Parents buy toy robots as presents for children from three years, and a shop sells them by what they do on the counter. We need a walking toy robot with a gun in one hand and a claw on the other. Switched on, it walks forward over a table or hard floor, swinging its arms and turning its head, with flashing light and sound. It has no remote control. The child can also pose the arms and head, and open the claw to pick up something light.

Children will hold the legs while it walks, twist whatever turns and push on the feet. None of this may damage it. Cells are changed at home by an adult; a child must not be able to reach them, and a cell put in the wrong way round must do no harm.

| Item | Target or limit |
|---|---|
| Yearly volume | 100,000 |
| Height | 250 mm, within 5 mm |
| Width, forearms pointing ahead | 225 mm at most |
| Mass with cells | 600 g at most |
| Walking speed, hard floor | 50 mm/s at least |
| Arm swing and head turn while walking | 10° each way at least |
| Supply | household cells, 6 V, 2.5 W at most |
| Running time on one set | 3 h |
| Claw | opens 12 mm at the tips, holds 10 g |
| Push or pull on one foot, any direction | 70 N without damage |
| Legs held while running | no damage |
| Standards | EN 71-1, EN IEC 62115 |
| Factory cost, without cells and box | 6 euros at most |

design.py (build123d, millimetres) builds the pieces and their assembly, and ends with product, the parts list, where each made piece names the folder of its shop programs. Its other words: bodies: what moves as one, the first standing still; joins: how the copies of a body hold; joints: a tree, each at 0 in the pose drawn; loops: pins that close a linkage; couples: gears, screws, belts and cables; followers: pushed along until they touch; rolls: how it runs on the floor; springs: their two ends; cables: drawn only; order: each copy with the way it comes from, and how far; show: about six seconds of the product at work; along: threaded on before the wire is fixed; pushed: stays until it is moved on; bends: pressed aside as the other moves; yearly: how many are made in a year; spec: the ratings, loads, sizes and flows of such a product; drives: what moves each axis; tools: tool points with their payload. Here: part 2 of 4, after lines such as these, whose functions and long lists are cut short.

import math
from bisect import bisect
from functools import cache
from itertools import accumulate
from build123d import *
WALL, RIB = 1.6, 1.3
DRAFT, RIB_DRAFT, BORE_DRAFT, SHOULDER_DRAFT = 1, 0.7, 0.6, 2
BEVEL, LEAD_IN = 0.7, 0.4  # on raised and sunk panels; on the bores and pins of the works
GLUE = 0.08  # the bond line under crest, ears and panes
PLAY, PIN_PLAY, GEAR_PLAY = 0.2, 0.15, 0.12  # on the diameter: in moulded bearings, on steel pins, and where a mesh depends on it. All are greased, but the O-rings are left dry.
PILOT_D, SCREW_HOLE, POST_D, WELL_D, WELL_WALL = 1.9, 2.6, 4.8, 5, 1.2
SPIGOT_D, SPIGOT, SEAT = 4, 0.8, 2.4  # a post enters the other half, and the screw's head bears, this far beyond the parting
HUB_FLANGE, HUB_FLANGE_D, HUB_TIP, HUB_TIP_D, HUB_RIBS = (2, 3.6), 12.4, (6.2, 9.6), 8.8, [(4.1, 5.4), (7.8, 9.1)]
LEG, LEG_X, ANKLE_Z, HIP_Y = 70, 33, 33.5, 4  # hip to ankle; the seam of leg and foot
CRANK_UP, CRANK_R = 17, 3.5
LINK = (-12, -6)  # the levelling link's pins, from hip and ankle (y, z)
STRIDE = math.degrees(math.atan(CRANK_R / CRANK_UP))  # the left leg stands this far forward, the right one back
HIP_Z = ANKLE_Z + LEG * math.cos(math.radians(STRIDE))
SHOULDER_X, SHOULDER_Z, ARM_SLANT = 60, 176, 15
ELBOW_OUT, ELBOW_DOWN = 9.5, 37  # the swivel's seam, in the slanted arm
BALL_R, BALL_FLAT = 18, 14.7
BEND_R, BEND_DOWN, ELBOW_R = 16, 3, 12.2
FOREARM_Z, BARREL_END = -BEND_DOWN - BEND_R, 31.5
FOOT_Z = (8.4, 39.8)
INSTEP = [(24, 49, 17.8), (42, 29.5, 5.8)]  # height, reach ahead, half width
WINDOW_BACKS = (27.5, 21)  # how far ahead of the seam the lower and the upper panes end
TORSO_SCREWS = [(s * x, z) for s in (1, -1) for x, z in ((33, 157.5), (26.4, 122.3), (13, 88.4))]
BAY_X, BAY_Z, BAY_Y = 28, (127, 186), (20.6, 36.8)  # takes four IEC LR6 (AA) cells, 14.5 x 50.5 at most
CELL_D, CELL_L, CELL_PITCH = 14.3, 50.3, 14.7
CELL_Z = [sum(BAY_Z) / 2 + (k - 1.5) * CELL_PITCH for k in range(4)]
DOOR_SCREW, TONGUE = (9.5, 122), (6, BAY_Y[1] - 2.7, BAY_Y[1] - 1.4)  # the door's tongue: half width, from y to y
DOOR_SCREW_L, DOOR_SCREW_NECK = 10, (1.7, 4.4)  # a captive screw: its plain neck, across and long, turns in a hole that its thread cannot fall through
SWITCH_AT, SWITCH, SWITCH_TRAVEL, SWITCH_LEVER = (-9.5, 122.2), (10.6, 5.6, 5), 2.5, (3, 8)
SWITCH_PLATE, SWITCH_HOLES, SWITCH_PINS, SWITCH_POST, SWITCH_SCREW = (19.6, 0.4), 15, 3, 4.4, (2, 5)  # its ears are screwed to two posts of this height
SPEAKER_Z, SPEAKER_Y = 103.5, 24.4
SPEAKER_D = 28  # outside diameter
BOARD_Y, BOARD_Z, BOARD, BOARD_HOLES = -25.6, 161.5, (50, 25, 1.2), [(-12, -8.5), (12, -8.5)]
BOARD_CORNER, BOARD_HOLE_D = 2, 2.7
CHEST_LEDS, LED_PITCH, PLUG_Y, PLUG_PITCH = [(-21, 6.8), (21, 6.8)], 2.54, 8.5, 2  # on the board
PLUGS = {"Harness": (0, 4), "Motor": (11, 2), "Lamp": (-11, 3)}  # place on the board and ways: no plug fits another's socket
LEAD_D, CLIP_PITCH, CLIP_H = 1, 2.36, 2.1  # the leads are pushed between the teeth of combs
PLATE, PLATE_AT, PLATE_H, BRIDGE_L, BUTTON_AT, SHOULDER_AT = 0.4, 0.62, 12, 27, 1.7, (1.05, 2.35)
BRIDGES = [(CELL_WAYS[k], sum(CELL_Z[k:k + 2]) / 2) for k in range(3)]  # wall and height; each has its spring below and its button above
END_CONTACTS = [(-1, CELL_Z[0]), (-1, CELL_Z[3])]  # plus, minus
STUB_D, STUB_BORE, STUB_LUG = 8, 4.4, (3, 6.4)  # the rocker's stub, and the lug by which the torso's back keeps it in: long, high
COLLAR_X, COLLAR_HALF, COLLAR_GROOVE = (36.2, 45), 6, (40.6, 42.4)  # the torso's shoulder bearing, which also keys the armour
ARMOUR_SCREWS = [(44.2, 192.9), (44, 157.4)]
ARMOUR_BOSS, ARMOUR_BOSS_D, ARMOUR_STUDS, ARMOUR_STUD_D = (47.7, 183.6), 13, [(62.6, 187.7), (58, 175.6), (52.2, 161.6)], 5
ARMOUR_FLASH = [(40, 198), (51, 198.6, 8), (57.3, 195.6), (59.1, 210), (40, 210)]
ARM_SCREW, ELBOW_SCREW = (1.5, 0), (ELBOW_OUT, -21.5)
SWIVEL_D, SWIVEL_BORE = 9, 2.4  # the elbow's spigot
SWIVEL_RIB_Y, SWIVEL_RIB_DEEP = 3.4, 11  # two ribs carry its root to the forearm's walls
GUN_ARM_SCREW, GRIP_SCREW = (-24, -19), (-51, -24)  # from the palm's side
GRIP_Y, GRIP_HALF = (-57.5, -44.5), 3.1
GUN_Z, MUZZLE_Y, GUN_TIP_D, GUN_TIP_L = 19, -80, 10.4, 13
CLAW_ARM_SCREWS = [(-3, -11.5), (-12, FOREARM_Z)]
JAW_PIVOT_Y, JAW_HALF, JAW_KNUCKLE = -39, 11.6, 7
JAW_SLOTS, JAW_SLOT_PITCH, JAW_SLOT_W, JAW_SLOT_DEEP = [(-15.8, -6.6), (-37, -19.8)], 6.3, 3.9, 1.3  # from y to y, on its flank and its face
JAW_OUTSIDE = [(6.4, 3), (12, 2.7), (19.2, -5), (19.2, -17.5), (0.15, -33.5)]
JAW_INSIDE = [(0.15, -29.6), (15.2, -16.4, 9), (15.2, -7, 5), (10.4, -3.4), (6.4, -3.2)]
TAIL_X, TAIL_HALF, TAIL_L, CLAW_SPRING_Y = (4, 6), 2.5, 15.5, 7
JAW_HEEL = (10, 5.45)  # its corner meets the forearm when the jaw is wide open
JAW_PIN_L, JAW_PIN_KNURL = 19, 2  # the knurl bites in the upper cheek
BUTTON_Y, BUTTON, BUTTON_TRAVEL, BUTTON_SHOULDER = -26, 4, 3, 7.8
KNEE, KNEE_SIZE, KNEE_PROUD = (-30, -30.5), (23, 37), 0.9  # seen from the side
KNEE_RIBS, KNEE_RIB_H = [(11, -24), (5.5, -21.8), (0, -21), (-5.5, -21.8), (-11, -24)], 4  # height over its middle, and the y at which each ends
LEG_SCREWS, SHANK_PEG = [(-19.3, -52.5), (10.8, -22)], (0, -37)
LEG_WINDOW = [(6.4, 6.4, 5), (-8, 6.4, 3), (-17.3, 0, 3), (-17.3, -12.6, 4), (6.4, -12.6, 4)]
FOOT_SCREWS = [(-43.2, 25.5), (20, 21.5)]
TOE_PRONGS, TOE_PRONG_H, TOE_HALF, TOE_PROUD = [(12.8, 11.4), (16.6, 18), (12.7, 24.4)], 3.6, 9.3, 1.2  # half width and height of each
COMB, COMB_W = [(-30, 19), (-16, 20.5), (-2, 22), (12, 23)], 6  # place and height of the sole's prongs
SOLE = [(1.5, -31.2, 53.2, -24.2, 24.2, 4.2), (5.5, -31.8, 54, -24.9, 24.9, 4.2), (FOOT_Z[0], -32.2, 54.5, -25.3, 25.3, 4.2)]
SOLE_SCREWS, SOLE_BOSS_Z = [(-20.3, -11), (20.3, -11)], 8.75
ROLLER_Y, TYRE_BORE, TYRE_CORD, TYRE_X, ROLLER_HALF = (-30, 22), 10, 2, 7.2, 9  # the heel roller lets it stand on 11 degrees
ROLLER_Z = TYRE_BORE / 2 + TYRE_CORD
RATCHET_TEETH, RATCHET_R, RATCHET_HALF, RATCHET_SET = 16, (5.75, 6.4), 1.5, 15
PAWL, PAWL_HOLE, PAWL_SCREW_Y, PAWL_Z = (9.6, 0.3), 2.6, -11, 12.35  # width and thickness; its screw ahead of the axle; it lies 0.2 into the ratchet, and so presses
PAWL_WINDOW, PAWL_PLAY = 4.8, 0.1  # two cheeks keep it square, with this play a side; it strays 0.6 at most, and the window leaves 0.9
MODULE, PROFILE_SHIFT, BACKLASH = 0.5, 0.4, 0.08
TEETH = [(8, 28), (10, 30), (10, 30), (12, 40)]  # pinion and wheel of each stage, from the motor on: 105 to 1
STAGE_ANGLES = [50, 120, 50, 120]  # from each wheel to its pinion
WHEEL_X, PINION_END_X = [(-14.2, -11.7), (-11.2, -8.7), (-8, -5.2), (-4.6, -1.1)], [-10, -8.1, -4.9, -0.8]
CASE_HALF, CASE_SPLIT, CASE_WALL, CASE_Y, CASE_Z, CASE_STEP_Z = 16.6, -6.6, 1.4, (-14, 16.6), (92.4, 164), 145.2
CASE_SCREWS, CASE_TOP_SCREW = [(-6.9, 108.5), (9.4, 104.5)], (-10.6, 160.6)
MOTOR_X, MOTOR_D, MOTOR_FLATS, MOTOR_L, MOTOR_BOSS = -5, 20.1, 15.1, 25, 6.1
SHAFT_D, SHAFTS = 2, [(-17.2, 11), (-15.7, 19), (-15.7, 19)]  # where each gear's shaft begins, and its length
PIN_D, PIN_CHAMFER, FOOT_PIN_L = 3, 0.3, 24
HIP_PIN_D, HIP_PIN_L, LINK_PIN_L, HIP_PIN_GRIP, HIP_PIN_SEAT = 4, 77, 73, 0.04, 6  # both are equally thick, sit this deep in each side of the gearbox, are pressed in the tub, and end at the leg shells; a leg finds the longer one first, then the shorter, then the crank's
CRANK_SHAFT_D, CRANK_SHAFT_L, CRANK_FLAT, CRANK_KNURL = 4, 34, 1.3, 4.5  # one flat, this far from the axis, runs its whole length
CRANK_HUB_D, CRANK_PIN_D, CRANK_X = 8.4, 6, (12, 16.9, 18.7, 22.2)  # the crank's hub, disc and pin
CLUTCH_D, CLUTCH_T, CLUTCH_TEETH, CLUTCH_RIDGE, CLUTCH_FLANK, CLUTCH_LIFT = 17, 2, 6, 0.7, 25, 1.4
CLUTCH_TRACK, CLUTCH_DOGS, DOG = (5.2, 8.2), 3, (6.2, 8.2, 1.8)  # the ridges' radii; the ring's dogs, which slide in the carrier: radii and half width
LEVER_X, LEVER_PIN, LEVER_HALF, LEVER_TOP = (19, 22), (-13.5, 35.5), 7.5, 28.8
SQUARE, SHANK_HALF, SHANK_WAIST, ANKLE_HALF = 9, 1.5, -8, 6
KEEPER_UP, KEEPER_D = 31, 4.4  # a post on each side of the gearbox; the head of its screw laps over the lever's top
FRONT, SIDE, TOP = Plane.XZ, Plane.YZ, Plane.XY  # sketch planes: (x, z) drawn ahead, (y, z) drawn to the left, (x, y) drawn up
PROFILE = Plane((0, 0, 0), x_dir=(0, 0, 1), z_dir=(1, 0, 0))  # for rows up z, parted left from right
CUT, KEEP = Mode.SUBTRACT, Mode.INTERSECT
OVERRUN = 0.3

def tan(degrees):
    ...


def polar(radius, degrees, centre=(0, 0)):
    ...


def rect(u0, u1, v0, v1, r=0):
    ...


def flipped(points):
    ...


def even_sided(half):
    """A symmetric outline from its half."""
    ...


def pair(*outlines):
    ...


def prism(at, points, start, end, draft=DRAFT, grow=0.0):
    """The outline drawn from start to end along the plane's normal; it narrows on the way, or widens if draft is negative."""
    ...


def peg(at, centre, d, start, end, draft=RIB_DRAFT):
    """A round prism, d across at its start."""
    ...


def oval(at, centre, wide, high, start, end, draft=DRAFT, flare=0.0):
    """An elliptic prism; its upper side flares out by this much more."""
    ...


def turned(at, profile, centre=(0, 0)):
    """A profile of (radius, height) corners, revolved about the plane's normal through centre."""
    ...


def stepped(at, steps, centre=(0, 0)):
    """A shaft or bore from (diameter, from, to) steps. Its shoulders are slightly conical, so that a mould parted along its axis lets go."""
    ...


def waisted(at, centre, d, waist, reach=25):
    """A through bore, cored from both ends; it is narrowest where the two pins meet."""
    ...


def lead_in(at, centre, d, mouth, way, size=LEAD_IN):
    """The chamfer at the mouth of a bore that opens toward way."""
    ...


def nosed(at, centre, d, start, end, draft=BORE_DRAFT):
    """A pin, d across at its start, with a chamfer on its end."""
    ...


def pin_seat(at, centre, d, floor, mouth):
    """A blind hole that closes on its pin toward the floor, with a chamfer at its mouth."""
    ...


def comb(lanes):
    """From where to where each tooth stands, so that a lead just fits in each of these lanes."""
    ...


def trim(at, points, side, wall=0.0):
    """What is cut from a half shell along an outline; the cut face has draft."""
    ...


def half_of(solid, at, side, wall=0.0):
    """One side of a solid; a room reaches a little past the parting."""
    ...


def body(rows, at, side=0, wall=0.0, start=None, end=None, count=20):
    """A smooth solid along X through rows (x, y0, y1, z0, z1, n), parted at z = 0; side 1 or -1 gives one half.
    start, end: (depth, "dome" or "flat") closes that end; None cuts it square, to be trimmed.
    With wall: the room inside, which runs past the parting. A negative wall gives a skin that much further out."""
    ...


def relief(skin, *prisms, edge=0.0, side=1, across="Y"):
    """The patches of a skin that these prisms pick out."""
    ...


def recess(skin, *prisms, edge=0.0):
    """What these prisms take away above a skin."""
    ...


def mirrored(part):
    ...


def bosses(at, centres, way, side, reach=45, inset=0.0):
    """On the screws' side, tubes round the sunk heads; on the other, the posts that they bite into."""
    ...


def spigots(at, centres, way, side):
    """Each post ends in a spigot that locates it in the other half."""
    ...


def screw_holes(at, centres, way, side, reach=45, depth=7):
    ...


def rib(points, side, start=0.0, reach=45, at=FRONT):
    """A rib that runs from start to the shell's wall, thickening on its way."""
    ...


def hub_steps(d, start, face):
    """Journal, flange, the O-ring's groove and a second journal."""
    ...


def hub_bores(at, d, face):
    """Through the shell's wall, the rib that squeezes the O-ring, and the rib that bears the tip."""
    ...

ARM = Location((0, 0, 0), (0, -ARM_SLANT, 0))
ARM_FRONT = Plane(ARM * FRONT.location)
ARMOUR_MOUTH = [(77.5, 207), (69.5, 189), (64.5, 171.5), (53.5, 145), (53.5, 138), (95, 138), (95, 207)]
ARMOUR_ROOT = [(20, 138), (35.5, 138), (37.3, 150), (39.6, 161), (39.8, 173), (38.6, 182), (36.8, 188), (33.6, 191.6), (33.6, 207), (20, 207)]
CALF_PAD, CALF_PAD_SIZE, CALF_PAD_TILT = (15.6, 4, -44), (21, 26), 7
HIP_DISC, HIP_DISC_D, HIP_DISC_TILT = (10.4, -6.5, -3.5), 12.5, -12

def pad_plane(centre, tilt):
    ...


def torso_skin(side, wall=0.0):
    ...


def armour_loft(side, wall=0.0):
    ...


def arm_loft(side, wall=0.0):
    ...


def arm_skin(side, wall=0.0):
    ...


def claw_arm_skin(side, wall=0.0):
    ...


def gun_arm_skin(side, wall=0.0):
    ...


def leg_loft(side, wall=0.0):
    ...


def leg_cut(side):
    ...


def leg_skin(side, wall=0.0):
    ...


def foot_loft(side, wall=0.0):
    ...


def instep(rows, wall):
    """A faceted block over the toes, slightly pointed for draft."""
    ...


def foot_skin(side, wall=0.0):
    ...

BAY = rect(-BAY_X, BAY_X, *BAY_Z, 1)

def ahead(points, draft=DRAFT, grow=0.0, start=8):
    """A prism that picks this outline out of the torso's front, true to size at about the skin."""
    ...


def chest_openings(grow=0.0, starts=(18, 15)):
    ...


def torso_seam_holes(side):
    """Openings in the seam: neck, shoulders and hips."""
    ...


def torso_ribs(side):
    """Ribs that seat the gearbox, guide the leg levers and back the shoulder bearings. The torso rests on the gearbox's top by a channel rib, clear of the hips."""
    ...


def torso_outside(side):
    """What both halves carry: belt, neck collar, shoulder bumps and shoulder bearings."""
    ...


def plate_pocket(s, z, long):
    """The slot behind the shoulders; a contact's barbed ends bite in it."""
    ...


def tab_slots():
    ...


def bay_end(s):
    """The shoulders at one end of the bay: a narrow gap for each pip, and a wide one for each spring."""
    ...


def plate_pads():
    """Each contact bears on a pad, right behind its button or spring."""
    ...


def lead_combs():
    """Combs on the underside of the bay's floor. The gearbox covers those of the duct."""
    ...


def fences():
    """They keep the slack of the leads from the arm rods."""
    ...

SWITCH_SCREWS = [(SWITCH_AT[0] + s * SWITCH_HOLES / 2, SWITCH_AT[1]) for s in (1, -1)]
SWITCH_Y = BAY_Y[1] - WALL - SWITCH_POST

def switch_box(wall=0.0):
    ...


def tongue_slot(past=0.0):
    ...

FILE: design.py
def make_torso_back():
    floor, rim = BAY_Y
    (sx, sz), (dx, dz) = SWITCH_AT, DOOR_SCREW
    tip = rim + WALL - DOOR_SCREW_L
    with BuildPart() as room:
        add([torso_skin(-1, WALL), switch_box(WALL), prism(FRONT, BAY, WALL - floor - 0.1, OVERRUN, -RIB_DRAFT)])
        add(prism(FRONT, BAY, WALL - floor, -40, -RIB_DRAFT, 1.4), mode=CUT)
        add([*bosses(FRONT, TORSO_SCREWS, -1, -1), *torso_ribs(-1), peg(FRONT, (0, SPEAKER_Z), SPEAKER_D + 2.8, 3 - SPEAKER_Y, -40, -RIB_DRAFT), *lead_combs()], mode=CUT)
        add([*(peg(FRONT, c, 4.1, -SWITCH_Y, -40, -RIB_DRAFT) for c in SWITCH_SCREWS), peg(FRONT, DOOR_SCREW, POST_D + 0.6, 1.8 - tip, -40, -RIB_DRAFT)], mode=CUT)
        add(rib(rect(dx - 2, dx + 2, dz + 1, BAY_Z[0] - 0.5), -1, tip - 1.6), mode=CUT)  # ties that post to the bay
    with BuildPart() as shell:
        add(torso_skin(-1))
        add(torso_outside(-1))
        add([prism(FRONT, BAY, -rim, 0, -RIB_DRAFT, 1.8), switch_box(), peg(FRONT, (0, SPEAKER_Z), SPEAKER_D + 3.6, -SPEAKER_Y - 1 - WALL, -10, -2)])
        add(room.part, mode=CUT)
        add(fences())
        add(prism(FRONT, BAY, -floor, -40, -0.6), mode=CUT)
        add([bay_end(s) for s in (1, -1)])
        add([*(plate_pocket(s, z, BRIDGE_L) for s, z in BRIDGES), *(plate_pocket(s, z, PLATE_H) for s, z in END_CONTACTS)], mode=CUT)
        add(plate_pads())
        add([prism(FRONT, rect(-16, 16, z - 0.8, z + 0.8), 0.5 - floor, -floor - 3.2, 4) for z in (a + CELL_PITCH / 2 for a in CELL_Z[:3])])  # between the cells
        r = SPEAKER_D / 2
        seat = turned(FRONT, [(0, -12), (r + 0.35, -12), (r + 0.1, -SPEAKER_Y), (r - 1.8, -SPEAKER_Y), (r - 1.9, -SPEAKER_Y - 1), (0, -SPEAKER_Y - 1)], (0, SPEAKER_Z))
        grille = [prism(FRONT, rect(-w, w, SPEAKER_Z + d - 0.9, SPEAKER_Z + d + 0.9, 0.8), -SPEAKER_Y, -SPEAKER_Y - 3, 0) for d, w in ((-8.5, 7), (-5.1, 9.8), (-1.7, 11), (1.7, 11), (5.1, 9.8), (8.5, 7))]
        half = SWITCH_LEVER[0] / 2 + 0.3
        switch = [prism(FRONT, rect(sx - half - SWITCH_TRAVEL / 2, sx + half + SWITCH_TRAVEL / 2, sz - half, sz + half), 2 - rim, -rim - 1, 0),
                  *(pin_seat(FRONT, c, 0.8 * SWITCH_SCREW[0] - 0.05, -SWITCH_Y - SWITCH_SCREW[1] - 0.1, -SWITCH_Y) for c in SWITCH_SCREWS)]
        door_screw = [peg(FRONT, DOOR_SCREW, PILOT_D, -rim, 0.6 - tip, BORE_DRAFT), peg(FRONT, DOOR_SCREW, SCREW_HOLE + 0.2, -rim - 1, DOOR_SCREW_NECK[1] - WALL - 0.2 - rim)]
        add([*tab_slots(), seat, *grille, *switch, tongue_slot(), *door_screw], mode=CUT)
        notches = [prism(FRONT, o, -10, -40, -DRAFT) for x, z in TORSO_SCREWS[:2] for o in pair(rect(x, x + 10, z - 1.8, z + 1.8))]  # where a well would leave a feather edge
        add([*screw_holes(FRONT, TORSO_SCREWS, -1, -1), *notches, *torso_seam_holes(-1)], mode=CUT)
    return shell.part


def door_tongue():
    half, y0, y1 = TONGUE
    top = BAY_Z[1]
    return prism(SIDE, [(BAY_Y[1] + 0.5, top - 1.6), (BAY_Y[1] + 0.5, top - 0.1), (y1 - 0.25, top - 0.1), (y1, top + 1.6), (y0 + 0.4, top + 1.6), (y0, top + 1), (y0, top - 1.5)], -half, half, 0)


def make_battery_door():
    """It swings out about its tongue as the screw is undone, and the screw stays in it."""
    rim, (low, high), (x, z), notch = BAY_Y[1], BAY_Z, DOOR_SCREW, TONGUE[0] + 0.8
    frame = [(BAY_X + 1.8, low - 1.8, 2.5), (BAY_X + 1.8, high + 1.8, 2.5), (notch, high + 1.8), (notch, high - 0.1)]
    outline = [*even_sided(frame), (x - 5, low - 1.8, 1), (x - 4.2, z - 3.8, 3), (x + 4.2, z - 3.8, 3), (x + 5, low - 1.8, 1)]
    with BuildPart() as door:
        add(prism(FRONT, outline, -rim, -rim - WALL, 5))
        add(door_tongue())
        add([prism(FRONT, o, -rim - 0.5, 1.3 - rim) for o in pair(rect(BAY_X - 1.2, BAY_X - 0.1, low + 4, high - 4), rect(12, 13.1, low + 4, high - 4))])  # locate it and hold the cells down
        add([prism(FRONT, rect(-8, 8, v, v + 1.2), -rim - 1, -rim - WALL - 0.5, 10) for v in (172, 175, 178)])  # thumb grip
        add(peg(FRONT, (x, z), PILOT_D, 1 - rim, -rim - 3, 0), mode=CUT)
    return door.part


def make_chest_windows():
    web = even_sided([(26, 165.5), (26, 185), (19, 185), (19, 171.5)])
    with BuildPart() as windows:
        add([p - torso_skin(1, 2.1) for p in relief(torso_skin(1, -0.6), *chest_openings(-0.1, WINDOW_BACKS))])
        add((torso_skin(1, WALL + GLUE) & ahead(web)) - torso_skin(1, 2.9))
    return windows.part


def make_board():
    with BuildPart() as board:
        with BuildSketch():
            RectangleRounded(*BOARD[:2], BOARD_CORNER)
            with Locations(BOARD_HOLES):
                Circle(BOARD_HOLE_D / 2, mode=CUT)
            with Locations(CHEST_LEDS), GridLocations(LED_PITCH, 0, 2, 1):
                Circle(0.45, mode=CUT)
            for x, ways in PLUGS.values():
                with Locations((x, PLUG_Y)), GridLocations(PLUG_PITCH, 0, ways, 1):
                    Circle(0.375, mode=CUT)
        extrude(amount=BOARD[2])
    return board.part


# ---------------------------------------------------------------- Shoulder armour, drawn for the left side
def armour_cuts(side):
    return [trim(FRONT, ARMOUR_MOUTH, side), trim(FRONT, ARMOUR_ROOT, side)]


def armour_key(side):
    return prism(FRONT, rect(38, 44, SHOULDER_Z - COLLAR_HALF - 0.05, SHOULDER_Z + COLLAR_HALF + 0.05), -side, side * (COLLAR_HALF + 0.05))


@cache
def armour_half(side):
    cuff = [(52.6, 194.8), (54.2, 190.7), (63.6, 190.7, 2), (64.2, 210), (60.2, 210), (58.4, 195, 2)]
    rim = rect(65, 79, 192.2, 210)
    brow = [(36, 191.4), (43, 194.8, 6), (52, 194.8), (52, 196.6), (42.4, 196.6, 6), (36, 193.2)]
    with BuildPart() as room:
        add(armour_loft(side, WALL))
        add([*bosses(FRONT, ARMOUR_SCREWS, -1, side), rib(rect(COLLAR_GROOVE[0], COLLAR_GROOVE[1] - 0.3, 140, 210), side)], mode=CUT)
    with BuildPart() as shell:
        add(armour_loft(side))
        add(relief(armour_loft(side, -0.9), prism(FRONT, cuff, 0, side * 30), edge=0.6, side=side))
        add(relief(armour_loft(side, -1.1), prism(FRONT, ARMOUR_FLASH, 0, side * 30, 0.6), edge=0.6, side=side))
        add(relief(armour_loft(side, -0.5), *(prism(FRONT, o, 0, side * 30, 0.6) for o in (rim, brow)), edge=0.4, side=side))
        if side > 0:
            add(relief(armour_loft(1, -0.5), *(peg(FRONT, c, ARMOUR_STUD_D + 0.3, 14, 30, DRAFT) for c in ARMOUR_STUDS), edge=0.4))
            add(relief(armour_loft(1, -0.9), peg(FRONT, ARMOUR_BOSS, ARMOUR_BOSS_D + 0.3, 14, 30, DRAFT), edge=0.5))
            add(recess(armour_loft(1, -0.2), peg(FRONT, ARMOUR_BOSS, 5.8, 14, 30, -DRAFT), edge=0.4), mode=CUT)
        add(room.part, mode=CUT)
        add(armour_cuts(side), mode=CUT)
        if side > 0:
            add(spigots(FRONT, ARMOUR_SCREWS, -1, side))
        add([*screw_holes(FRONT, ARMOUR_SCREWS, -1, side), armour_key(side)], mode=CUT)
    return shell.part


def make_left_armour_front():
    return armour_half(1)


def make_left_armour_back():
    return armour_half(-1)


def make_right_armour_front():
    return mirrored(armour_half(1))


def make_right_armour_back():
    return mirrored(armour_half(-1))


# ---------------------------------------------------------------- Upper arm, drawn for the left side about the shoulder's axis
ELBOW = ARM * Pos(ELBOW_OUT, 0, -ELBOW_DOWN)


def arm_seam_holes():
    """The upper arm closes on two friction hubs: the rocker's and the forearm's."""
    return [*hub_bores(SIDE, STUB_D, -BALL_FLAT), *hub_bores(Plane(ELBOW), SWIVEL_D, 0)]


@cache
def upper_arm_half(side):
    plate = [(17.5, 2), (33, 2), (33, -33), (21, -33), (22, -23, 5), (19.6, -17, 5), (21, -8, 5)]
    ridges = [[(b, -d + 2), (33, -d - 1), (33, -d - 3), (b, -d)] for b, d in ((20, 3), (22, 8.5), (22.4, 14), (22.4, 19.5), (22.6, 25))]
    screws = [(FRONT, [ARM_SCREW]), (ARM_FRONT, [ELBOW_SCREW])]
    with BuildPart() as room:
        add(arm_skin(side, WALL))
        add([rib(rect(low - BALL_FLAT, high - BALL_FLAT, -25, 25), side) for low, high in HUB_RIBS], mode=CUT)
        add([rib(rect(-12, 32, low - ELBOW_DOWN, high - ELBOW_DOWN), side, at=ARM_FRONT) for low, high in HUB_RIBS], mode=CUT)
        add([b for at, centres in screws for b in bosses(at, centres, -1, side)], mode=CUT)
    with BuildPart() as shell:
        add(arm_skin(side))
        add(relief(arm_loft(side, -0.8), prism(ARM_FRONT, plate, 0, side * 20), edge=0.6, side=side))
        add(relief(arm_loft(side, -1.9), *(prism(ARM_FRONT, r, 0, side * 20, 2) for r in ridges), edge=0.4, side=side))
        add(room.part, mode=CUT)
        if side > 0:
            add([s for at, centres in screws for s in spigots(at, centres, -1, side)])
        add([*(h for at, centres in screws for h in screw_holes(at, centres, -1, side)), *arm_seam_holes()], mode=CUT)
    return shell.part


def make_left_upper_arm_front():
    return upper_arm_half(1)


def make_left_upper_arm_back():
    return upper_arm_half(-1)


def make_right_upper_arm_front():
    return mirrored(upper_arm_half(1))


def make_right_upper_arm_back():
    return mirrored(upper_arm_half(-1))


# ---------------------------------------------------------------- Forearms, drawn from the middle of the elbow's seam
def swivel(side):
    return half_of(stepped(TOP, hub_steps(SWIVEL_D, -1, 0)), SIDE, side)


def swivel_bore():
    return peg(TOP, (0, 0), SWIVEL_BORE, -3, HUB_TIP[1] + 1, 0)


def swivel_ribs(side):
    return [rib(rect(y - RIB / 2, y + RIB / 2, -SWIVEL_RIB_DEEP, 0), side, reach=ELBOW_R + 1, at=SIDE) for y in (-SWIVEL_RIB_Y, SWIVEL_RIB_Y)]


GRIP_FACE = SIDE.offset(-GRIP_HALF)


def grip_opening(side):
    return prism(SIDE, rect(GRIP_Y[0] - 0.1, GRIP_Y[1] + 0.1, -9, -2), -side, side * (GRIP_HALF + 0.1))


@cache
def gun_arm_half(side):
    with BuildPart() as room:
        add(gun_arm_skin(side, WALL))
        add([*bosses(SIDE, [GUN_ARM_SCREW], -1, side), *swivel_ribs(side)], mode=CUT)
        add(bosses(GRIP_FACE, [GRIP_SCREW], -1, side) if side < 0 else peg(SIDE, GRIP_SCREW, POST_D + 1.6, GRIP_HALF, 30, -RIB_DRAFT), mode=CUT)
    with BuildPart() as shell:
        add(gun_arm_skin(side))
        add(swivel(side))
        add(room.part, mode=CUT)
        if side > 0:
            add([*spigots(SIDE, [GUN_ARM_SCREW], -1, side), *spigots(GRIP_FACE, [GRIP_SCREW], -1, side)])
            add(bosses(GRIP_FACE, [GRIP_SCREW], -1, side, 2 * GRIP_HALF + 1))  # this post passes through the gun's grip
        add([*screw_holes(SIDE, [GUN_ARM_SCREW], -1, side), *screw_holes(GRIP_FACE, [GRIP_SCREW], -1, side, depth=11.5), swivel_bore(), grip_opening(side)], mode=CUT)
    return shell.part


def make_gun_arm_outer():
    return gun_arm_half(1)


def make_gun_arm_inner():
    return gun_arm_half(-1)


GUN_BODY = [(-33, 10, 1), (-33, 24, 1), (-35, 29.5, 0.8), (-42, 29.5, 0.8), (-44, 26.4), (-61, 26.4, 1), (-64, 21, 1), (-64, 7.5, 1), (-43, 7.5, 1), (-40, 10)]
GUN_PEGS = [(-38.5, 27), (-71, 2)]


def along_gun(steps, z=GUN_Z):
    return stepped(FRONT, steps, (0, z))


def gun_room(side, wall):
    muzzle, flange = -MUZZLE_Y, GUN_TIP_D + 1.4
    barrel = along_gun([(11.4 - 2 * wall, 55, muzzle - 2.9), (flange + 0.2, muzzle - 2.9, muzzle - 1.4), (GUN_TIP_D + 0.15, muzzle - 1.4, muzzle + 1)])
    eye = Pos(0, -70.5, GUN_Z + 8.3) * Rot(0, 90, 0) * Solid.make_sphere(1.8)  # of the sight
    return [prism(SIDE, rect(-61, -36, 11.8, 24, 1), -side * OVERRUN, side * (5.6 - wall)), barrel, eye]


@cache
def gun_half(side):
    muzzle = -MUZZLE_Y
    barrel = along_gun([(11.4, 60, 64), (12.8, 64, 65.6), (11.4, 65.6, 67.4), (12.8, 67.4, 69), (11.4, 69, 70.8), (12.8, 70.8, 72.4), (11.4, 72.4, muzzle - 4.4), (14.2, muzzle - 4.4, muzzle)])
    sight = along_gun([(5.4, 48, 66), (6.8, 66, 70)], GUN_Z + 7.6)
    with BuildPart() as gun:
        add(prism(SIDE, GUN_BODY, 0, side * 5.6, 2))
        add([half_of(barrel, SIDE, side), half_of(sight, SIDE, side)])
        add(prism(SIDE, rect(*GRIP_Y, GRIP_SCREW[1] - 5.5, 9, 2.5), 0, side * GRIP_HALF))
        add(prism(SIDE, [(-66, 14), (-75, 14), (-75.5, -1.5, 1), (-67.5, -1.5, 1)], 0, side * 3.4, 4))  # fore grip
        add([prism(SIDE, rect(-76.2, -66.8, *z, 0.7), 0, side * 3.9, 2) for z in ((-4, -0.6), (0.2, 2.4))])
        add(prism(SIDE, rect(-68, -63, 7.8, 14), 0, side * 2.4, 4))
        add([prism(SIDE, rect(-58, -37, 11, 23.4, 1), side * 5, side * 7, 8), *(peg(SIDE, (y, 10.6), 4.6, side * 5, side * 7.8, 10) for y in (-60.4, -46))])  # cheek plate and knobs
        add([prism(SIDE, rect(y, y + 1.4, 14.4, 22), side * 6.5, side * 7.7, 8) for y in (-55.5, -52.5, -49.5, -46.5, -43.5, -40.5)])
        add(gun_room(side, 1.4), mode=CUT)
        add(peg(SIDE, GRIP_SCREW, POST_D + 0.3, -4, 4, 0), mode=CUT)
        if side > 0:
            add([peg(SIDE, c, 2.1, -1, 1.9, 0) for c in GUN_PEGS], mode=CUT)
        else:
            add([peg(SIDE, c, 2, -1, 1.6, 3) for c in GUN_PEGS])
    return gun.part


def make_gun_outer():
    return gun_half(1)


def make_gun_inner():
    return gun_half(-1)


def make_gun_tip():
    r, top = GUN_TIP_D / 2, GUN_TIP_L + 2.6
    with BuildPart() as tip:
        add(turned(TOP, [(r - 1.3, 0), (r + 0.7, 0), (r + 0.65, 1.1), (r, 1.1), (r - 0.25, top, 3.4), (0, top), (0, top - 1.4), (r - 1.55, top - 1.4, 2.1)]))
    return tip.part


def claw_seam_holes(side):
    z, half = FOREARM_Z, BUTTON / 2 + 0.1
    tails = prism(SIDE, rect(-BARREL_END - 1, -BARREL_END + 2.6, z - TAIL_HALF - 0.5, z + TAIL_HALF + 0.5), -side, side * (TAIL_X[1] + 0.5))
    button = prism(SIDE, rect(BUTTON_Y - half, BUTTON_Y + half, z + 6, z + 15), -side, side * half)
    return [tails, button, swivel_bore()]


def claw_cheek(up, side):
    """A lug for the jaws' pin. Both stand on the outer half, and reach across the seam."""
    root, nose = -BARREL_END + (2 if side < 0 else -0.3), JAW_PIVOT_Y - 4
    return prism(SIDE, [(y, FOREARM_Z + up * z, r) for y, z, r in ((root, JAW_KNUCKLE + 0.2, 0), (nose, JAW_KNUCKLE + 0.2, 0.6), (nose, 10.9, 1.6), (root, 10.9, 0))], 0, side * 4.2)


def cheek_bore(past=0.0):
    return peg(TOP, (0, JAW_PIVOT_Y), SHAFT_D - 0.02, FOREARM_Z - JAW_PIN_L / 2, FOREARM_Z + 12 + past, 0)


@cache
def claw_arm_half(side):
    z, near, far = FOREARM_Z, BUTTON_Y + BUTTON / 2 + 0.15, BUTTON_Y - BUTTON / 2 - 0.15
    guides = [rect(near, near + 1.1, z - 3, z + 13), rect(far - 4, far, z - 3, z + 13), rect(far - 1, near + 0.5, z - 3, z + 1.4 - BUTTON_TRAVEL)]
    with BuildPart() as room:
        add(claw_arm_skin(side, WALL))
        add(swivel_ribs(side), mode=CUT)
        add([*bosses(SIDE, CLAW_ARM_SCREWS, 1, side), rib(rect(far - 4, near + 1.1, z + BUTTON_SHOULDER + 0.05, z + 15), side, at=SIDE), *(rib(g, side, TAIL_X[1] + 0.6, at=SIDE) for g in guides)], mode=CUT)
    with BuildPart() as shell:
        add(claw_arm_skin(side))
        add(swivel(side))
        add(Solid.make_torus(ELBOW_R + 0.3, 0.45, Plane((0, -BEND_R - 1, z), x_dir=(-side, 0, 0), z_dir=(0, 1, 0))), mode=CUT)  # the line round the barrel
        add(room.part, mode=CUT)
        if side < 0:
            add([*spigots(SIDE, CLAW_ARM_SCREWS, 1, side), *(claw_cheek(up, s) for up in (1, -1) for s in (1, -1))])
            add(cheek_bore(), mode=CUT)
        add([*screw_holes(SIDE, CLAW_ARM_SCREWS, 1, side), *claw_seam_holes(side)], mode=CUT)
    return shell.part


def make_claw_arm_inner():
    return claw_arm_half(1)


def make_claw_arm_outer():
    return claw_arm_half(-1)


def jaw_bore(past=0.0):
    return peg(TOP, (0, 0), SHAFT_D + PIN_PLAY, -0.5, JAW_KNUCKLE + 1 + past, 0)


def make_claw_jaw():
    """Both jaws are one moulding, the second turned over; the pivot is its z axis."""
    (x0, x1), (back, front, tip) = TAIL_X, JAW_OUTSIDE[2:]
    side_view = even_sided([(JAW_HALF - 0.8, 4), (JAW_HALF, back[1]), (JAW_HALF, front[1]), (JAW_HALF - 1.7, tip[1] - 2)])
    floor = prism(TOP, [(back[0], 10), front, (2 * tip[0] - front[0], 2 * tip[1] - front[1]), (-19, 10)], -15, 15, 0, -JAW_SLOT_DEEP)
    slots = [rect(*y, k * JAW_SLOT_PITCH - JAW_SLOT_W / 2, k * JAW_SLOT_PITCH + JAW_SLOT_W / 2, 1.4) for y in JAW_SLOTS for k in (-1, 0, 1)]
    with BuildPart() as jaw:
        add(prism(TOP, [*JAW_OUTSIDE, *JAW_INSIDE], -15, 15, 0))
        add(prism(SIDE, [(y, z) for z, y in side_view], 0, 22, 1.2, 0.1), mode=KEEP)
        add(recess(floor, *(prism(SIDE, slot, back[0] + 0.5, -0.5, 1.5) for slot in slots)), mode=CUT)
        add(prism(TOP, [(-2.9, -2.7, 2.6), (7, -2.9), (7, 2.9), (-2.9, 2.7, 2.6)], -1, 9, 0) & prism(SIDE, rect(-5, 5, 0, JAW_KNUCKLE), 7, -4))  # knuckle
        add([prism(SIDE, rect(-2.2, 2.9, -JAW_KNUCKLE, 1), 7, 3.6), prism(SIDE, rect(1, TAIL_L, -TAIL_HALF, TAIL_HALF), x0, x1)])
        add(prism(SIDE, rect(2, JAW_HEEL[1], -1, 1), x1 - 0.5, JAW_HEEL[0]))
        add(peg(SIDE, (CLAW_SPRING_Y, 0), 2.8, x0 + 0.5, x0 - 1.4, 6))
        add(jaw_bore(), mode=CUT)
    return jaw.part


def make_claw_button():
    """Its inverted V squeezes the jaws' tails together."""
    x, z, half = TAIL_X[1], TAIL_HALF, BUTTON / 2
    outline = even_sided([(x - 3.3, z + 3.3), (x + 1.1, z - 1.1), (x + 2.2, z - 1.1), (x + 2.2, z + 2.8), (x + 0.2, BUTTON_SHOULDER), (half, BUTTON_SHOULDER), (half, 17.5, 0.8)])
    with BuildPart() as button:
        add([prism(FRONT, outline, 0, s * half) for s in (1, -1)])
    return button.part


# ---------------------------------------------------------------- Leg, drawn for the left side: the hip at the origin, the seam at x = 0
def knee(side):
    """A ribbed oval, which the seam runs through."""
    y, z = KNEE
    ribs = [prism(SIDE, rect(y - 4, end, z + up - KNEE_RIB_H / 2, z + up + KNEE_RIB_H / 2, 1.6), 0, side * 16) for up, end in KNEE_RIBS]
    cap = relief(leg_loft(side, -KNEE_PROUD), oval(SIDE, KNEE, *KNEE_SIZE, 0, side * 16), edge=BEVEL, across="X")
    return [*cap, *relief(leg_loft(side, -KNEE_PROUD - 0.8), *ribs, edge=0.5, across="X")]


def leg_bosses():
    """A ribbed oval on the calf, and a ringed disc on the hip."""
    calf, r = pad_plane(CALF_PAD, CALF_PAD_TILT), HIP_DISC_D / 2
    ribs = [prism(calf, rect(-w, w, d - 1, d + 1, 0.9), 0.8, 1.9, 15) for d, w in ((-7.8, 6), (-2.6, 8.4), (2.6, 8.4), (7.8, 6))]
    disc = turned(pad_plane(HIP_DISC, HIP_DISC_TILT), [(0, -0.4), (r + 0.1, -0.4), (r - 0.4, 1, 0.8), (3.6, 1.4), (3.3, 0.8), (2.5, 0.8), (2.2, 1.4), (0, 1.5)])
    return [oval(calf, (0, 0), *CALF_PAD_SIZE, -0.4, 1.1, 15), *ribs, disc]


def leg_window():
    return prism(SIDE, LEG_WINDOW, -0.8, -16, -DRAFT)


@cache
def leg_half(side):
    pin_end, reach, bearing = HIP_PIN_L / 2 - LEG_X + 0.3, math.hypot(*LINK), math.degrees(math.atan2(LINK[1], LINK[0]))
    keeper = [polar(reach + r, bearing + a * (STRIDE + 5)) for r, a in ((-0.4, -1), (0.7, -1), (0.7, 1), (-0.4, 1))]  # it keeps the link on its pin over the whole stride
    with BuildPart() as room:
        add(leg_skin(side, WALL))
        add(bosses(SIDE, LEG_SCREWS, 1, side), mode=CUT)
        if side > 0:
            add([peg(SIDE, SHANK_PEG, SPIGOT_D + 2.6, SHANK_HALF, 30, -RIB_DRAFT), peg(SIDE, (0, 0), HIP_PIN_D + 3, SHANK_HALF + 2.1, 20, -RIB_DRAFT), rib(keeper, side, pin_end - 1.2, at=SIDE)], mode=CUT)
        else:
            add(peg(SIDE, SHANK_PEG, POST_D + 1, -SHANK_HALF, -30, -RIB_DRAFT), mode=CUT)
    with BuildPart() as shell:
        add(leg_skin(side))
        add(knee(side))
        if side > 0:
            add(leg_bosses())
        add(room.part, mode=CUT)
        add(leg_cut(side), mode=CUT)
        if side > 0:
            add([peg(SIDE, (0, 0), HIP_PIN_D + PIN_PLAY, 0, pin_end, 0), lead_in(SIDE, (0, 0), HIP_PIN_D + PIN_PLAY, SHANK_HALF + 2.1, -1), pin_seat(SIDE, SHANK_PEG, SPIGOT_D - 0.1, 13, SHANK_HALF)], mode=CUT)
        else:
            add([*spigots(SIDE, LEG_SCREWS, 1, side), peg(SIDE, SHANK_PEG, POST_D + 0.1, -SHANK_HALF - 1, SHANK_HALF), nosed(SIDE, SHANK_PEG, SPIGOT_D, SHANK_HALF - 0.5, SHANK_HALF + 3)])
            add([leg_window(), peg(SIDE, SHANK_PEG, PILOT_D, SHANK_HALF + 3.1, -15.5, BORE_DRAFT)], mode=CUT)
        add(screw_holes(SIDE, LEG_SCREWS, 1, side, depth=6.4), mode=CUT)
    return shell.part


def make_left_leg_outer():
    return leg_half(1)


def make_left_leg_inner():
    return leg_half(-1)


def make_right_leg_outer():
    return mirrored(leg_half(1))


def make_right_leg_inner():
    return mirrored(leg_half(-1))


# ---------------------------------------------------------------- Foot, drawn from the floor under the ankle
FOOT_PINS = [(0, ANKLE_Z), (LINK[0], ANKLE_Z + LINK[1])]


def foot_cut(side):
    return trim(SIDE, rect(-60, 40, -5, FOOT_Z[0]), side)


def ankle_slot(side):
    return prism(SIDE, rect(-18.4, 8.4, FOOT_Z[1] - 4, FOOT_Z[1] + 1), -side, side * (ANKLE_HALF + 0.2))


def toe(side):
    """A plate that runs down from the instep, and on it a spine with three prongs a side; they taper for draft."""
    h, taper, prongs = TOE_PRONG_H / 2, 0.3, []
    for k, (w, z) in enumerate(TOE_PRONGS):
        prongs += [(TOE_HALF, z - h - taper, 1) if k else (0, z - h - taper), (w, z - h, 1.5), (w, z + h, 1.5), (TOE_HALF, z + h + taper, 1) if k < 2 else (0, z + h + taper)]
    plate, spine = [(0, 18.2), (15.4, 18.6), (15, 29.4), (0, 29.8)], [(0, FOOT_Z[0] + 0.4), (3.9, FOOT_Z[0] + 0.7, 2.8), (3.9, 28.3, 2.8), (0, 28.6)]
    picked = lambda half, start: prism(FRONT, half if side > 0 else flipped(half), start, 60, 0)
    return [*relief(foot_loft(side, -0.5), picked(plate, 38)), *relief(foot_loft(side, -TOE_PROUD), picked(prongs, 44), edge=0.5, across="X"),
            *relief(foot_loft(side, -2 * TOE_PROUD), picked(spine, 40), edge=1, across="X")]


def sole_pilot(side, past=0.0):
    return peg(TOP, SOLE_SCREWS[side > 0], PILOT_D - 0.15, SOLE_BOSS_Z + 7, SOLE_BOSS_Z - 1 - past, -BORE_DRAFT)


@cache
def foot_half(side):
    x, y = SOLE_SCREWS[1]
    with BuildPart() as room:
        add(foot_skin(side, WALL))
        add([*bosses(SIDE, FOOT_SCREWS, -1, side), *(peg(SIDE, c, PIN_D + 3, side * (ANKLE_HALF + 0.2), side * 40, -RIB_DRAFT) for c in FOOT_PINS)], mode=CUT)
        add([*(rib(rect(v - 0.6, v + 0.6, 6, 14), side, ROLLER_HALF + 0.4, at=SIDE) for v in ROLLER_Y), rib(rect(y - 2.2, y + 2.2, 6, 17), side, x - 2.3, at=SIDE)], mode=CUT)  # bear on the axles; takes the sole's screw
    with BuildPart() as shell:
        add(foot_skin(side))
        add(half_of(instep([(z, reach + 0.8, w - 3.4) for z, reach, w in INSTEP], 0), SIDE, side) & prism(SIDE, rect(-50, -33, 31, 37), 0, side * 20))  # panel on the instep
        add(toe(side))
        add(room.part, mode=CUT)
        add(foot_cut(side), mode=CUT)
        if side > 0:
            add(spigots(SIDE, FOOT_SCREWS, -1, side))
        add([*screw_holes(SIDE, FOOT_SCREWS, -1, side), ankle_slot(side), sole_pilot(side), *(pin_seat(SIDE, c, PIN_D, side * (FOOT_PIN_L / 2 + 0.1), side * (ANKLE_HALF + 0.2)) for c in FOOT_PINS)], mode=CUT)
    return shell.part


def make_left_foot_outer():
    return foot_half(1)


def make_left_foot_inner():
    return foot_half(-1)


def make_right_foot_outer():
    return mirrored(foot_half(1))


def make_right_foot_inner():
    return mirrored(foot_half(-1))

def sole_body(wall=0.0):
    if wall:
        return body(SOLE, PROFILE, 0, wall, count=6) - prism(TOP, rect(-40, 40, -70, 50), 0, SOLE[0][0] + wall, 0)
    return body(SOLE, PROFILE, 0, 0, (2.4, "flat"), count=12)


def roller_window(y, start, end):
    return prism(TOP, rect(-ROLLER_HALF - 0.2, ROLLER_HALF + 0.2, y - 7.6, y + 7.6), start, end, -DRAFT)


def make_sole():
    top, floor = FOOT_Z[0], SOLE[0][0] + WALL
    prongs = [(COMB[0][0] - 3.6, 3), (COMB[-1][0] + 3.6, 3), (COMB[-1][0] + 3.8, top)]
    for k, (y, z) in reversed(list(enumerate(COMB))):
        prongs += [(y + COMB_W / 2 + 0.5, 12.5, 1.5)] * (k < 3) + [(y + COMB_W / 2 - 0.2, z, 2), (y - COMB_W / 2 + 0.2, z, 2)] + [(y - COMB_W / 2 - 0.5, 12.5, 1.5)] * (k > 0)
    prongs.append((COMB[0][0] - 3.8, top))
    blade = [(24, 3.6), (26.6, 5), (27.3, top), (27, 24), (25.9, 24), (25.7, top), (24, top)]
    with BuildPart() as room:
        add(sole_body(WALL))
        add([peg(TOP, c, WELL_D + 2 * WELL_WALL, top + 1, 0, -RIB_DRAFT) for c in SOLE_SCREWS], mode=CUT)
    with BuildPart() as sole:
        add(sole_body())
        add([prism(SIDE, prongs, s * 22, s * 30, 0) & prism(FRONT, [(s * u, v) for u, v in blade], -30, 40, 0) for s in (1, -1)])
        add(room.part, mode=CUT)
        add([peg(TOP, c, POST_D, top - 1, SOLE_BOSS_Z, 0) for c in SOLE_SCREWS])
        add([prism(TOP, rect(s * (ROLLER_HALF + 0.3), s * (FOOT_PIN_L / 2 + 1.6), y - 3.2, y + 3.2), floor - 0.5, top - 0.2) for y in ROLLER_Y for s in (1, -1)])  # axle lugs
        add([peg(TOP, (0, y + PAWL_SCREW_Y), POST_D + 0.4, floor - 0.5, PAWL_Z) for y in ROLLER_Y])
        cheek = PAWL[0] / 2 + PAWL_PLAY
        add([prism(TOP, o, PAWL_Z + 1.3, floor - 0.5, -RIB_DRAFT) for y in ROLLER_Y for o in pair(rect(cheek, cheek + 1.1, y + PAWL_SCREW_Y - PAWL[0] / 2, y + PAWL_SCREW_Y + 3))])  # the pawls lie between these
        slots = [prism(SIDE, rect(y - PIN_D / 2, y + PIN_D / 2, ROLLER_Z - PIN_D / 2, 12, 1.45), -FOOT_PIN_L / 2 - 0.1, FOOT_PIN_L / 2 + 0.1, 0) for y in ROLLER_Y]
        wells = [turned(TOP, [(0, 0), (WELL_D / 2 + 0.1, 0), (WELL_D / 2, SOLE_BOSS_Z - 2), (SCREW_HOLE / 2, SOLE_BOSS_Z - 2), (SCREW_HOLE / 2, 10), (0, 10)], c) for c in SOLE_SCREWS]
        add([*slots, *wells, *(roller_window(y, floor + 0.3, 0) for y in ROLLER_Y), *(peg(TOP, (0, y + PAWL_SCREW_Y), PILOT_D, 13, floor + 1, BORE_DRAFT) for y in ROLLER_Y)], mode=CUT)
    return sole.part


def make_roller():
    """A ratchet between two tyre seats."""
    (root, tip), seat, bore, pitch = RATCHET_R, TYRE_BORE / 2 + 0.05, (PIN_D + PIN_PLAY) / 2, 360 / RATCHET_TEETH
    half = [(0, ROLLER_HALF), (2.7, ROLLER_HALF), (2.8, 2), (3.85, 2), (3.95, ROLLER_HALF - 0.3), (seat + 0.1, ROLLER_HALF - 0.3), (seat + 0.15, TYRE_X + 1.1), (seat - 0.02, TYRE_X + 0.7),
            (seat + 0.02, TYRE_X - 0.9), (seat + 0.17, TYRE_X - 1.2), (seat + 0.24, 0)]
    ratchet = [p for k in range(RATCHET_TEETH) for p in (polar(root, k * pitch), polar(tip, k * pitch), polar(tip, k * pitch + 4))]
    with BuildPart() as roller:
        add(turned(TOP, [*half, *[(r, -z) for r, z in reversed(half[:-1])]]))
        add([prism(TOP, ratchet, 0, s * RATCHET_HALF, RIB_DRAFT) - peg(TOP, (0, 0), 2 * root - 2, -5, 5, 0) for s in (1, -1)])
        add([waisted(TOP, (0, 0), 2 * bore, 0), *(lead_in(TOP, (0, 0), 2 * bore + 0.15, s * ROLLER_HALF, s, PIN_CHAMFER) for s in (1, -1))], mode=CUT)
    return roller.part


def pawl_outlines():
    """The strip, and its window."""
    half, window, catch = PAWL[0] / 2, PAWL_WINDOW / 2, RATCHET_R[1] * math.sin(math.radians(RATCHET_SET)) + 0.05 - PAWL_SCREW_Y
    return rect(-half, half, -half, catch + 3, 1), rect(-window, window, catch - 6, catch, 0.2)


def make_pawl():
    """Drawn from its screw. Rolling forward, the teeth lift the bar behind its window; rolling back, they pull on it."""
    strip, window = pawl_outlines()
    with BuildPart() as pawl:
        add(prism(TOP, strip, 0, PAWL[1], 0))
        add(prism(TOP, window, -1, 1, 0), mode=CUT)
        Cylinder(PAWL_HOLE / 2, 2, mode=CUT)
    return pawl.part


# ---------------------------------------------------------------- Works. Gears are drawn about z, and their z is the robot's x
HIP, LINK_PIN, CRANK = (HIP_Y, HIP_Z), (HIP_Y + LINK[0], HIP_Z + LINK[1]), (HIP_Y, HIP_Z + CRANK_UP)
AXES = [CRANK]  # motor, three compound gears, crank
for (small, large), angle in zip(reversed(TEETH), reversed(STAGE_ANGLES)):
    AXES.insert(0, polar(MODULE * (small + large) / 2, angle, AXES[0]))
CASE = [(CASE_Y[0], CASE_Z[0], 3), (4, CASE_Z[0], 4), (CASE_Y[1], 101, 4), (CASE_Y[1], CASE_Z[1], 3), (CASE_Y[0], CASE_Z[1], 3)]
CASE_LOW = [*CASE[:3], (CASE_Y[1], CASE_STEP_Z, 3), (CASE_Y[0], CASE_STEP_Z, 3)]
CASE_FACE, KEEPER = SIDE.offset(CASE_SPLIT), (HIP_Y, HIP_Z + KEEPER_UP)
MOTOR_LANES = [AXES[0][0] + k * CLIP_PITCH / 2 for k in (-1, 1)]


def teeth(count, shift):
    """The face of an involute gear, 20 degrees, with a tooth on +x."""
    pitch, involute = MODULE * count / 2, lambda a: math.tan(a) - a
    base, root, tip = pitch * math.cos(math.radians(20)), pitch + MODULE * (shift - 1.25), pitch + MODULE * min(shift + 1, 1.2)
    thick = MODULE * (math.pi / 2 + 2 * shift * tan(20)) - BACKLASH / 2
    half = lambda r: math.degrees(thick / 2 / pitch + involute(math.radians(20)) - involute(math.acos(min(base / r, 1))))
    radii, edges = (root, (max(base, root) + tip) / 2, tip), []
    for k in range(count):
        mid = k * 360 / count
        up, down = [polar(r, mid - half(r)) for r in radii], [polar(r, mid + half(r)) for r in reversed(radii)]
        edges += [Edge.make_three_point_arc(*up), Edge.make_line(up[2], down[0]), Edge.make_three_point_arc(*down), Edge.make_line(down[2], polar(root, mid + 360 / count - half(root)))]
    return Face(Wire(edges))


def toothed(count, shift, start, end):
    return Solid.extrude(TOP.offset(start) * teeth(count, shift), (0, 0, end - start))


def square(across, r=0):
    return rect(-across / 2, across / 2, -across / 2, across / 2, r)


def make_motor_pinion():
    with BuildPart() as pinion:
        add(toothed(TEETH[0][0], PROFILE_SHIFT, WHEEL_X[0][0], PINION_END_X[0]))
        add(peg(TOP, (0, 0), SHAFT_D - 0.04, -20, 0, 0), mode=CUT)
    return pinion.part


def compound_gear(stage):
    start, end = WHEEL_X[stage]
    with BuildPart() as gear:
        add(toothed(TEETH[stage][1], -PROFILE_SHIFT, start, end))
        add(toothed(TEETH[stage + 1][0], PROFILE_SHIFT, end, PINION_END_X[stage + 1]))
        add(turned(TOP, [(2.3, start - 0.1), (5, start - 0.1), (4.8, start + 1), (2.5, start + 1)]), mode=CUT)
        add([peg(TOP, (0, 0), SHAFT_D + GEAR_PLAY, -20, 5, 0), lead_in(TOP, (0, 0), SHAFT_D + GEAR_PLAY, start, -1, PIN_CHAMFER)], mode=CUT)
    return gear.part


def make_first_gear():
    return compound_gear(0)


def make_second_gear():
    return compound_gear(1)


def make_third_gear():
    return compound_gear(2)


def clutch_teeth(grow=0.0):
    """Ridges that ride out of their grooves when the legs are held: at 85 mN m greased, and at 165 dry with the dogs' friction. The motor stalls at 250."""
    (inner, outer), face, foot = CLUTCH_TRACK, WHEEL_X[3][1], 0.3 + (CLUTCH_RIDGE + 0.2) / tan(CLUTCH_FLANK)
    ridge = prism(SIDE, even_sided([(0.3, face - CLUTCH_RIDGE), (foot, face + 0.2)]), inner - 3 * grow, outer - 0.1 + 3 * grow, 0, grow)
    return [Rot(0, 0, k * 360 / CLUTCH_TEETH) * ridge for k in range(CLUTCH_TEETH)]


def make_output_gear():
    start, end = WHEEL_X[3]
    bore = CRANK_SHAFT_D + GEAR_PLAY
    with BuildPart() as gear:
        add(toothed(TEETH[3][1], -PROFILE_SHIFT, start, end))
        add(turned(TOP, [(3.65, start - 0.1), (7.7, start - 0.1), (7.5, start + 1.3), (3.65, start + 1.3)]), mode=CUT)
        add(peg(TOP, (0, 0), 7.4, start + 1.5, -CRANK_X[0], BORE_DRAFT))
        add([*clutch_teeth(0.03), waisted(TOP, (0, 0), bore, start), lead_in(TOP, (0, 0), bore + 0.1, -CRANK_X[0], -1, PIN_CHAMFER)], mode=CUT)
    return gear.part


def dogs(start, end, draft, grow=0.0, reach=0.0):
    inner, outer, half = DOG
    return [Rot(0, 0, (k + 0.25) * 360 / CLUTCH_DOGS) * prism(TOP, rect(inner, outer + reach, -half, half), start, end, draft, grow) for k in range(CLUTCH_DOGS)]


def make_clutch_ring():
    """Its dogs take the torque far from the axis, so that it slides freely under load."""
    face, bore = WHEEL_X[3][1], CRANK_SHAFT_D + PLAY
    with BuildPart() as ring:
        add(peg(TOP, (0, 0), CLUTCH_D, face, face + CLUTCH_T, DRAFT))
        add([*dogs(face + 1, CRANK_X[0] - 0.2, BORE_DRAFT), *clutch_teeth()])
        add([peg(TOP, (0, 0), bore, face - 1, face + 3, 0), lead_in(TOP, (0, 0), bore, face, -1)], mode=CUT)
    return ring.part


def shaft_seat(grow, start, end, draft=0.0):
    """The crank shaft's section: round, with its flat toward +y."""
    return peg(TOP, (0, 0), CRANK_SHAFT_D + 2 * grow, start, end, draft) & prism(TOP, rect(-4, 4, -4, CRANK_FLAT), start, end, draft, grow)


def make_clutch_carrier():
    """Keyed on the shaft's flat, it bears on the left crank. Its hub guides the spring, and stops the ring at twice the ridges' height."""
    back, hub = CRANK_X[0], WHEEL_X[3][1] + CLUTCH_T + CLUTCH_LIFT
    with BuildPart() as carrier:
        add([peg(TOP, (0, 0), CLUTCH_D, back, back - CLUTCH_T, DRAFT), peg(TOP, (0, 0), 6.5, back - 1, hub, BORE_DRAFT)])
        add([*dogs(back + 0.1, back - CLUTCH_T - 0.1, -5, 0.02, 1), shaft_seat(0.04, back + 0.1, hub - 0.1, -BORE_DRAFT)], mode=CUT)
    return carrier.part


def make_crank():
    """It is pressed home on the shaft's end. The flat clocks it, so that the second one, turned over, has its pin opposed."""
    hub, disc, face, pin = CRANK_X
    with BuildPart() as crank:
        add(nosed(TOP, (0, 0), CRANK_HUB_D, disc + 0.5, hub))
        add(peg(TOP, (0, 0), 2 * CRANK_R + CRANK_PIN_D + 1, disc, face, DRAFT))
        add(nosed(TOP, (CRANK_R, 0), CRANK_PIN_D, face - 0.5, pin))
        add([shaft_seat(-0.02, CRANK_SHAFT_L / 2, hub - 1), lead_in(TOP, (0, 0), CRANK_SHAFT_D, hub, -1, PIN_CHAMFER), peg(TOP, (CRANK_R, 0), 2.4, face, pin + 1, -DRAFT)], mode=CUT)
    return crank.part


def make_crank_shaft():
    with BuildPart() as shaft:
        add(pin(CRANK_SHAFT_D, CRANK_SHAFT_L))
        add(prism(TOP, rect(-4, 4, -4, CRANK_FLAT), -CRANK_SHAFT_L, CRANK_SHAFT_L, 0), mode=KEEP)
    return shaft.part


def pin(d, length):
    with BuildPart() as rod:
        Cylinder(d / 2, length)
        chamfer(rod.edges().filter_by(GeomType.CIRCLE), PIN_CHAMFER)
    return rod.part


def make_short_shaft():
    return pin(SHAFT_D, SHAFTS[0][1])


def make_long_shaft():
    return pin(SHAFT_D, SHAFTS[1][1])


def make_hip_pin():
    return pin(HIP_PIN_D, HIP_PIN_L)


def make_link_pin():
    return pin(HIP_PIN_D, LINK_PIN_L)


def make_jaw_pin():
    return pin(SHAFT_D, JAW_PIN_L)


def make_foot_pin():
    return pin(PIN_D, FOOT_PIN_L)


def case_box(side, wall=0.0):
    return prism(SIDE, CASE if side < 0 else CASE_LOW, CASE_SPLIT - side * OVERRUN * bool(wall), side * (CASE_HALF - wall), 0.6, -wall)


def case_bearings(side):
    """Bosses for the crank's hub and the two cross pins, and their bores. The pins slide through the lid and are tight in the tub."""
    grip, deep = HIP_PIN_D + side * HIP_PIN_GRIP, CASE_HALF - HIP_PIN_SEAT
    sizes = (CRANK, CRANK_HUB_D + GEAR_PLAY, 1.5, CRANK_X[0] + 1.6), (HIP, grip, 2, deep), (LINK_PIN, grip, 3, deep)  # centre, bore, wall, inner end; the last boss fills the gearbox's corner
    mouths = [lead_in(SIDE, c, d, x, way, PIN_CHAMFER) for c, d, _, start in sizes for x, way in ((side * start, -side), (side * CASE_HALF, side))]
    return [peg(SIDE, c, d + 2 * wall, side * start, side * 20, -RIB_DRAFT) for c, d, wall, start in sizes], [*(peg(SIDE, c, d, side * 10, side * 20, 0) for c, d, _, _ in sizes), *mouths]


def keeper_post(side):
    return peg(SIDE, KEEPER, KEEPER_D + 0.1, side * (CASE_HALF - 0.5), side * (LEVER_X[1] + 0.25), BORE_DRAFT)


def keeper_pilot(side):
    return waisted(SIDE, KEEPER, PILOT_D - 0.1, side * (CASE_HALF - CASE_WALL / 2), 8) + lead_in(SIDE, KEEPER, PILOT_D, side * (LEVER_X[1] + 0.25), side, 0.2)


def make_gearbox_tub():
    screws, (seats, bores) = [*CASE_SCREWS, CASE_TOP_SCREW], case_bearings(-1)
    with BuildPart() as room:
        add(case_box(-1, CASE_WALL))
        add([*seats, *bosses(CASE_FACE, screws, 1, -1), *(peg(SIDE, AXES[k + 1], 4, WHEEL_X[k][0] - 0.15, -20, -RIB_DRAFT) for k in range(3))], mode=CUT)
    with BuildPart() as tub:
        add([case_box(-1), keeper_post(-1), peg(SIDE, AXES[1], 4.6, 0.5 - CASE_HALF, SHAFTS[0][0] - 1.1, 3)])
        add(room.part, mode=CUT)
        add(spigots(CASE_FACE, screws, 1, -1))
        add([*bores, *screw_holes(CASE_FACE, screws, 1, -1), keeper_pilot(-1), *(pin_seat(SIDE, AXES[k + 1], SHAFT_D, SHAFTS[k][0], WHEEL_X[k][0] - 0.15) for k in range(3))], mode=CUT)
    return tub.part


def motor_outline(grow, start, end, draft):
    y, z = AXES[0]
    return peg(SIDE, (y, z), MOTOR_D + 2 * grow, start, end, draft) & prism(SIDE, rect(y - 20, y + 20, z - MOTOR_FLATS / 2, z + MOTOR_FLATS / 2), start, end, draft, grow)


def make_gearbox_lid():
    seats, bores = case_bearings(1)
    with BuildPart() as room:
        add(case_box(1, CASE_WALL))
        add([*seats, *bosses(CASE_FACE, CASE_SCREWS, 1, 1), *(peg(SIDE, AXES[k], 4, PINION_END_X[k] + 0.15, 20, -RIB_DRAFT) for k in (2, 3))], mode=CUT)
    with BuildPart() as lid:
        add([case_box(1), prism(SIDE, CASE, CASE_SPLIT, MOTOR_X, 0.6), keeper_post(1)])
        add([motor_outline(1.7, MOTOR_X - 0.5, MOTOR_X + 14, RIB_DRAFT), peg(SIDE, CASE_TOP_SCREW, WELL_D + 1, MOTOR_X - 0.5, CASE_SPLIT + SEAT, 10)])  # the motor's cradle
        roof = AXES[0][1] + MOTOR_FLATS / 2 + 1.7
        add([prism(SIDE, rect(a, b, roof - 1, roof + CLIP_H - 1), MOTOR_X - 0.5, MOTOR_X + 12, BORE_DRAFT) for a, b in comb(MOTOR_LANES)])  # holds the motor's leads
        add(room.part, mode=CUT)
        add(peg(SIDE, AXES[1], 3.9, CASE_SPLIT + 0.5, PINION_END_X[1] + 0.15))
        add([motor_outline(-0.03, MOTOR_X, MOTOR_X + 2.5, 0), motor_outline(0.1, MOTOR_X + 2.4, MOTOR_X + 24, -RIB_DRAFT), peg(SIDE, AXES[0], MOTOR_BOSS + 0.1, -10, 0, 0)], mode=CUT)
        shafts = [pin_seat(SIDE, AXES[k], SHAFT_D, sum(SHAFTS[k - 1]) + 0.1, PINION_END_X[k] + 0.15) for k in (1, 2, 3)]
        add([*bores, *shafts, keeper_pilot(1), *screw_holes(CASE_FACE, CASE_SCREWS, 1, 1), *screw_holes(CASE_FACE, [CASE_TOP_SCREW], 1, 1, 4)], mode=CUT)
    return lid.part


LEVER_END = CASE_HALF + 0.15 - LEG_X  # where lever and link bear on the gearbox, in the leg's frame


def lever_socket():
    return prism(SIDE, square(SQUARE + 0.04, 1.5), LEVER_X[1] - LEG_X + 0.1, LEVER_END - 0.1, BORE_DRAFT)
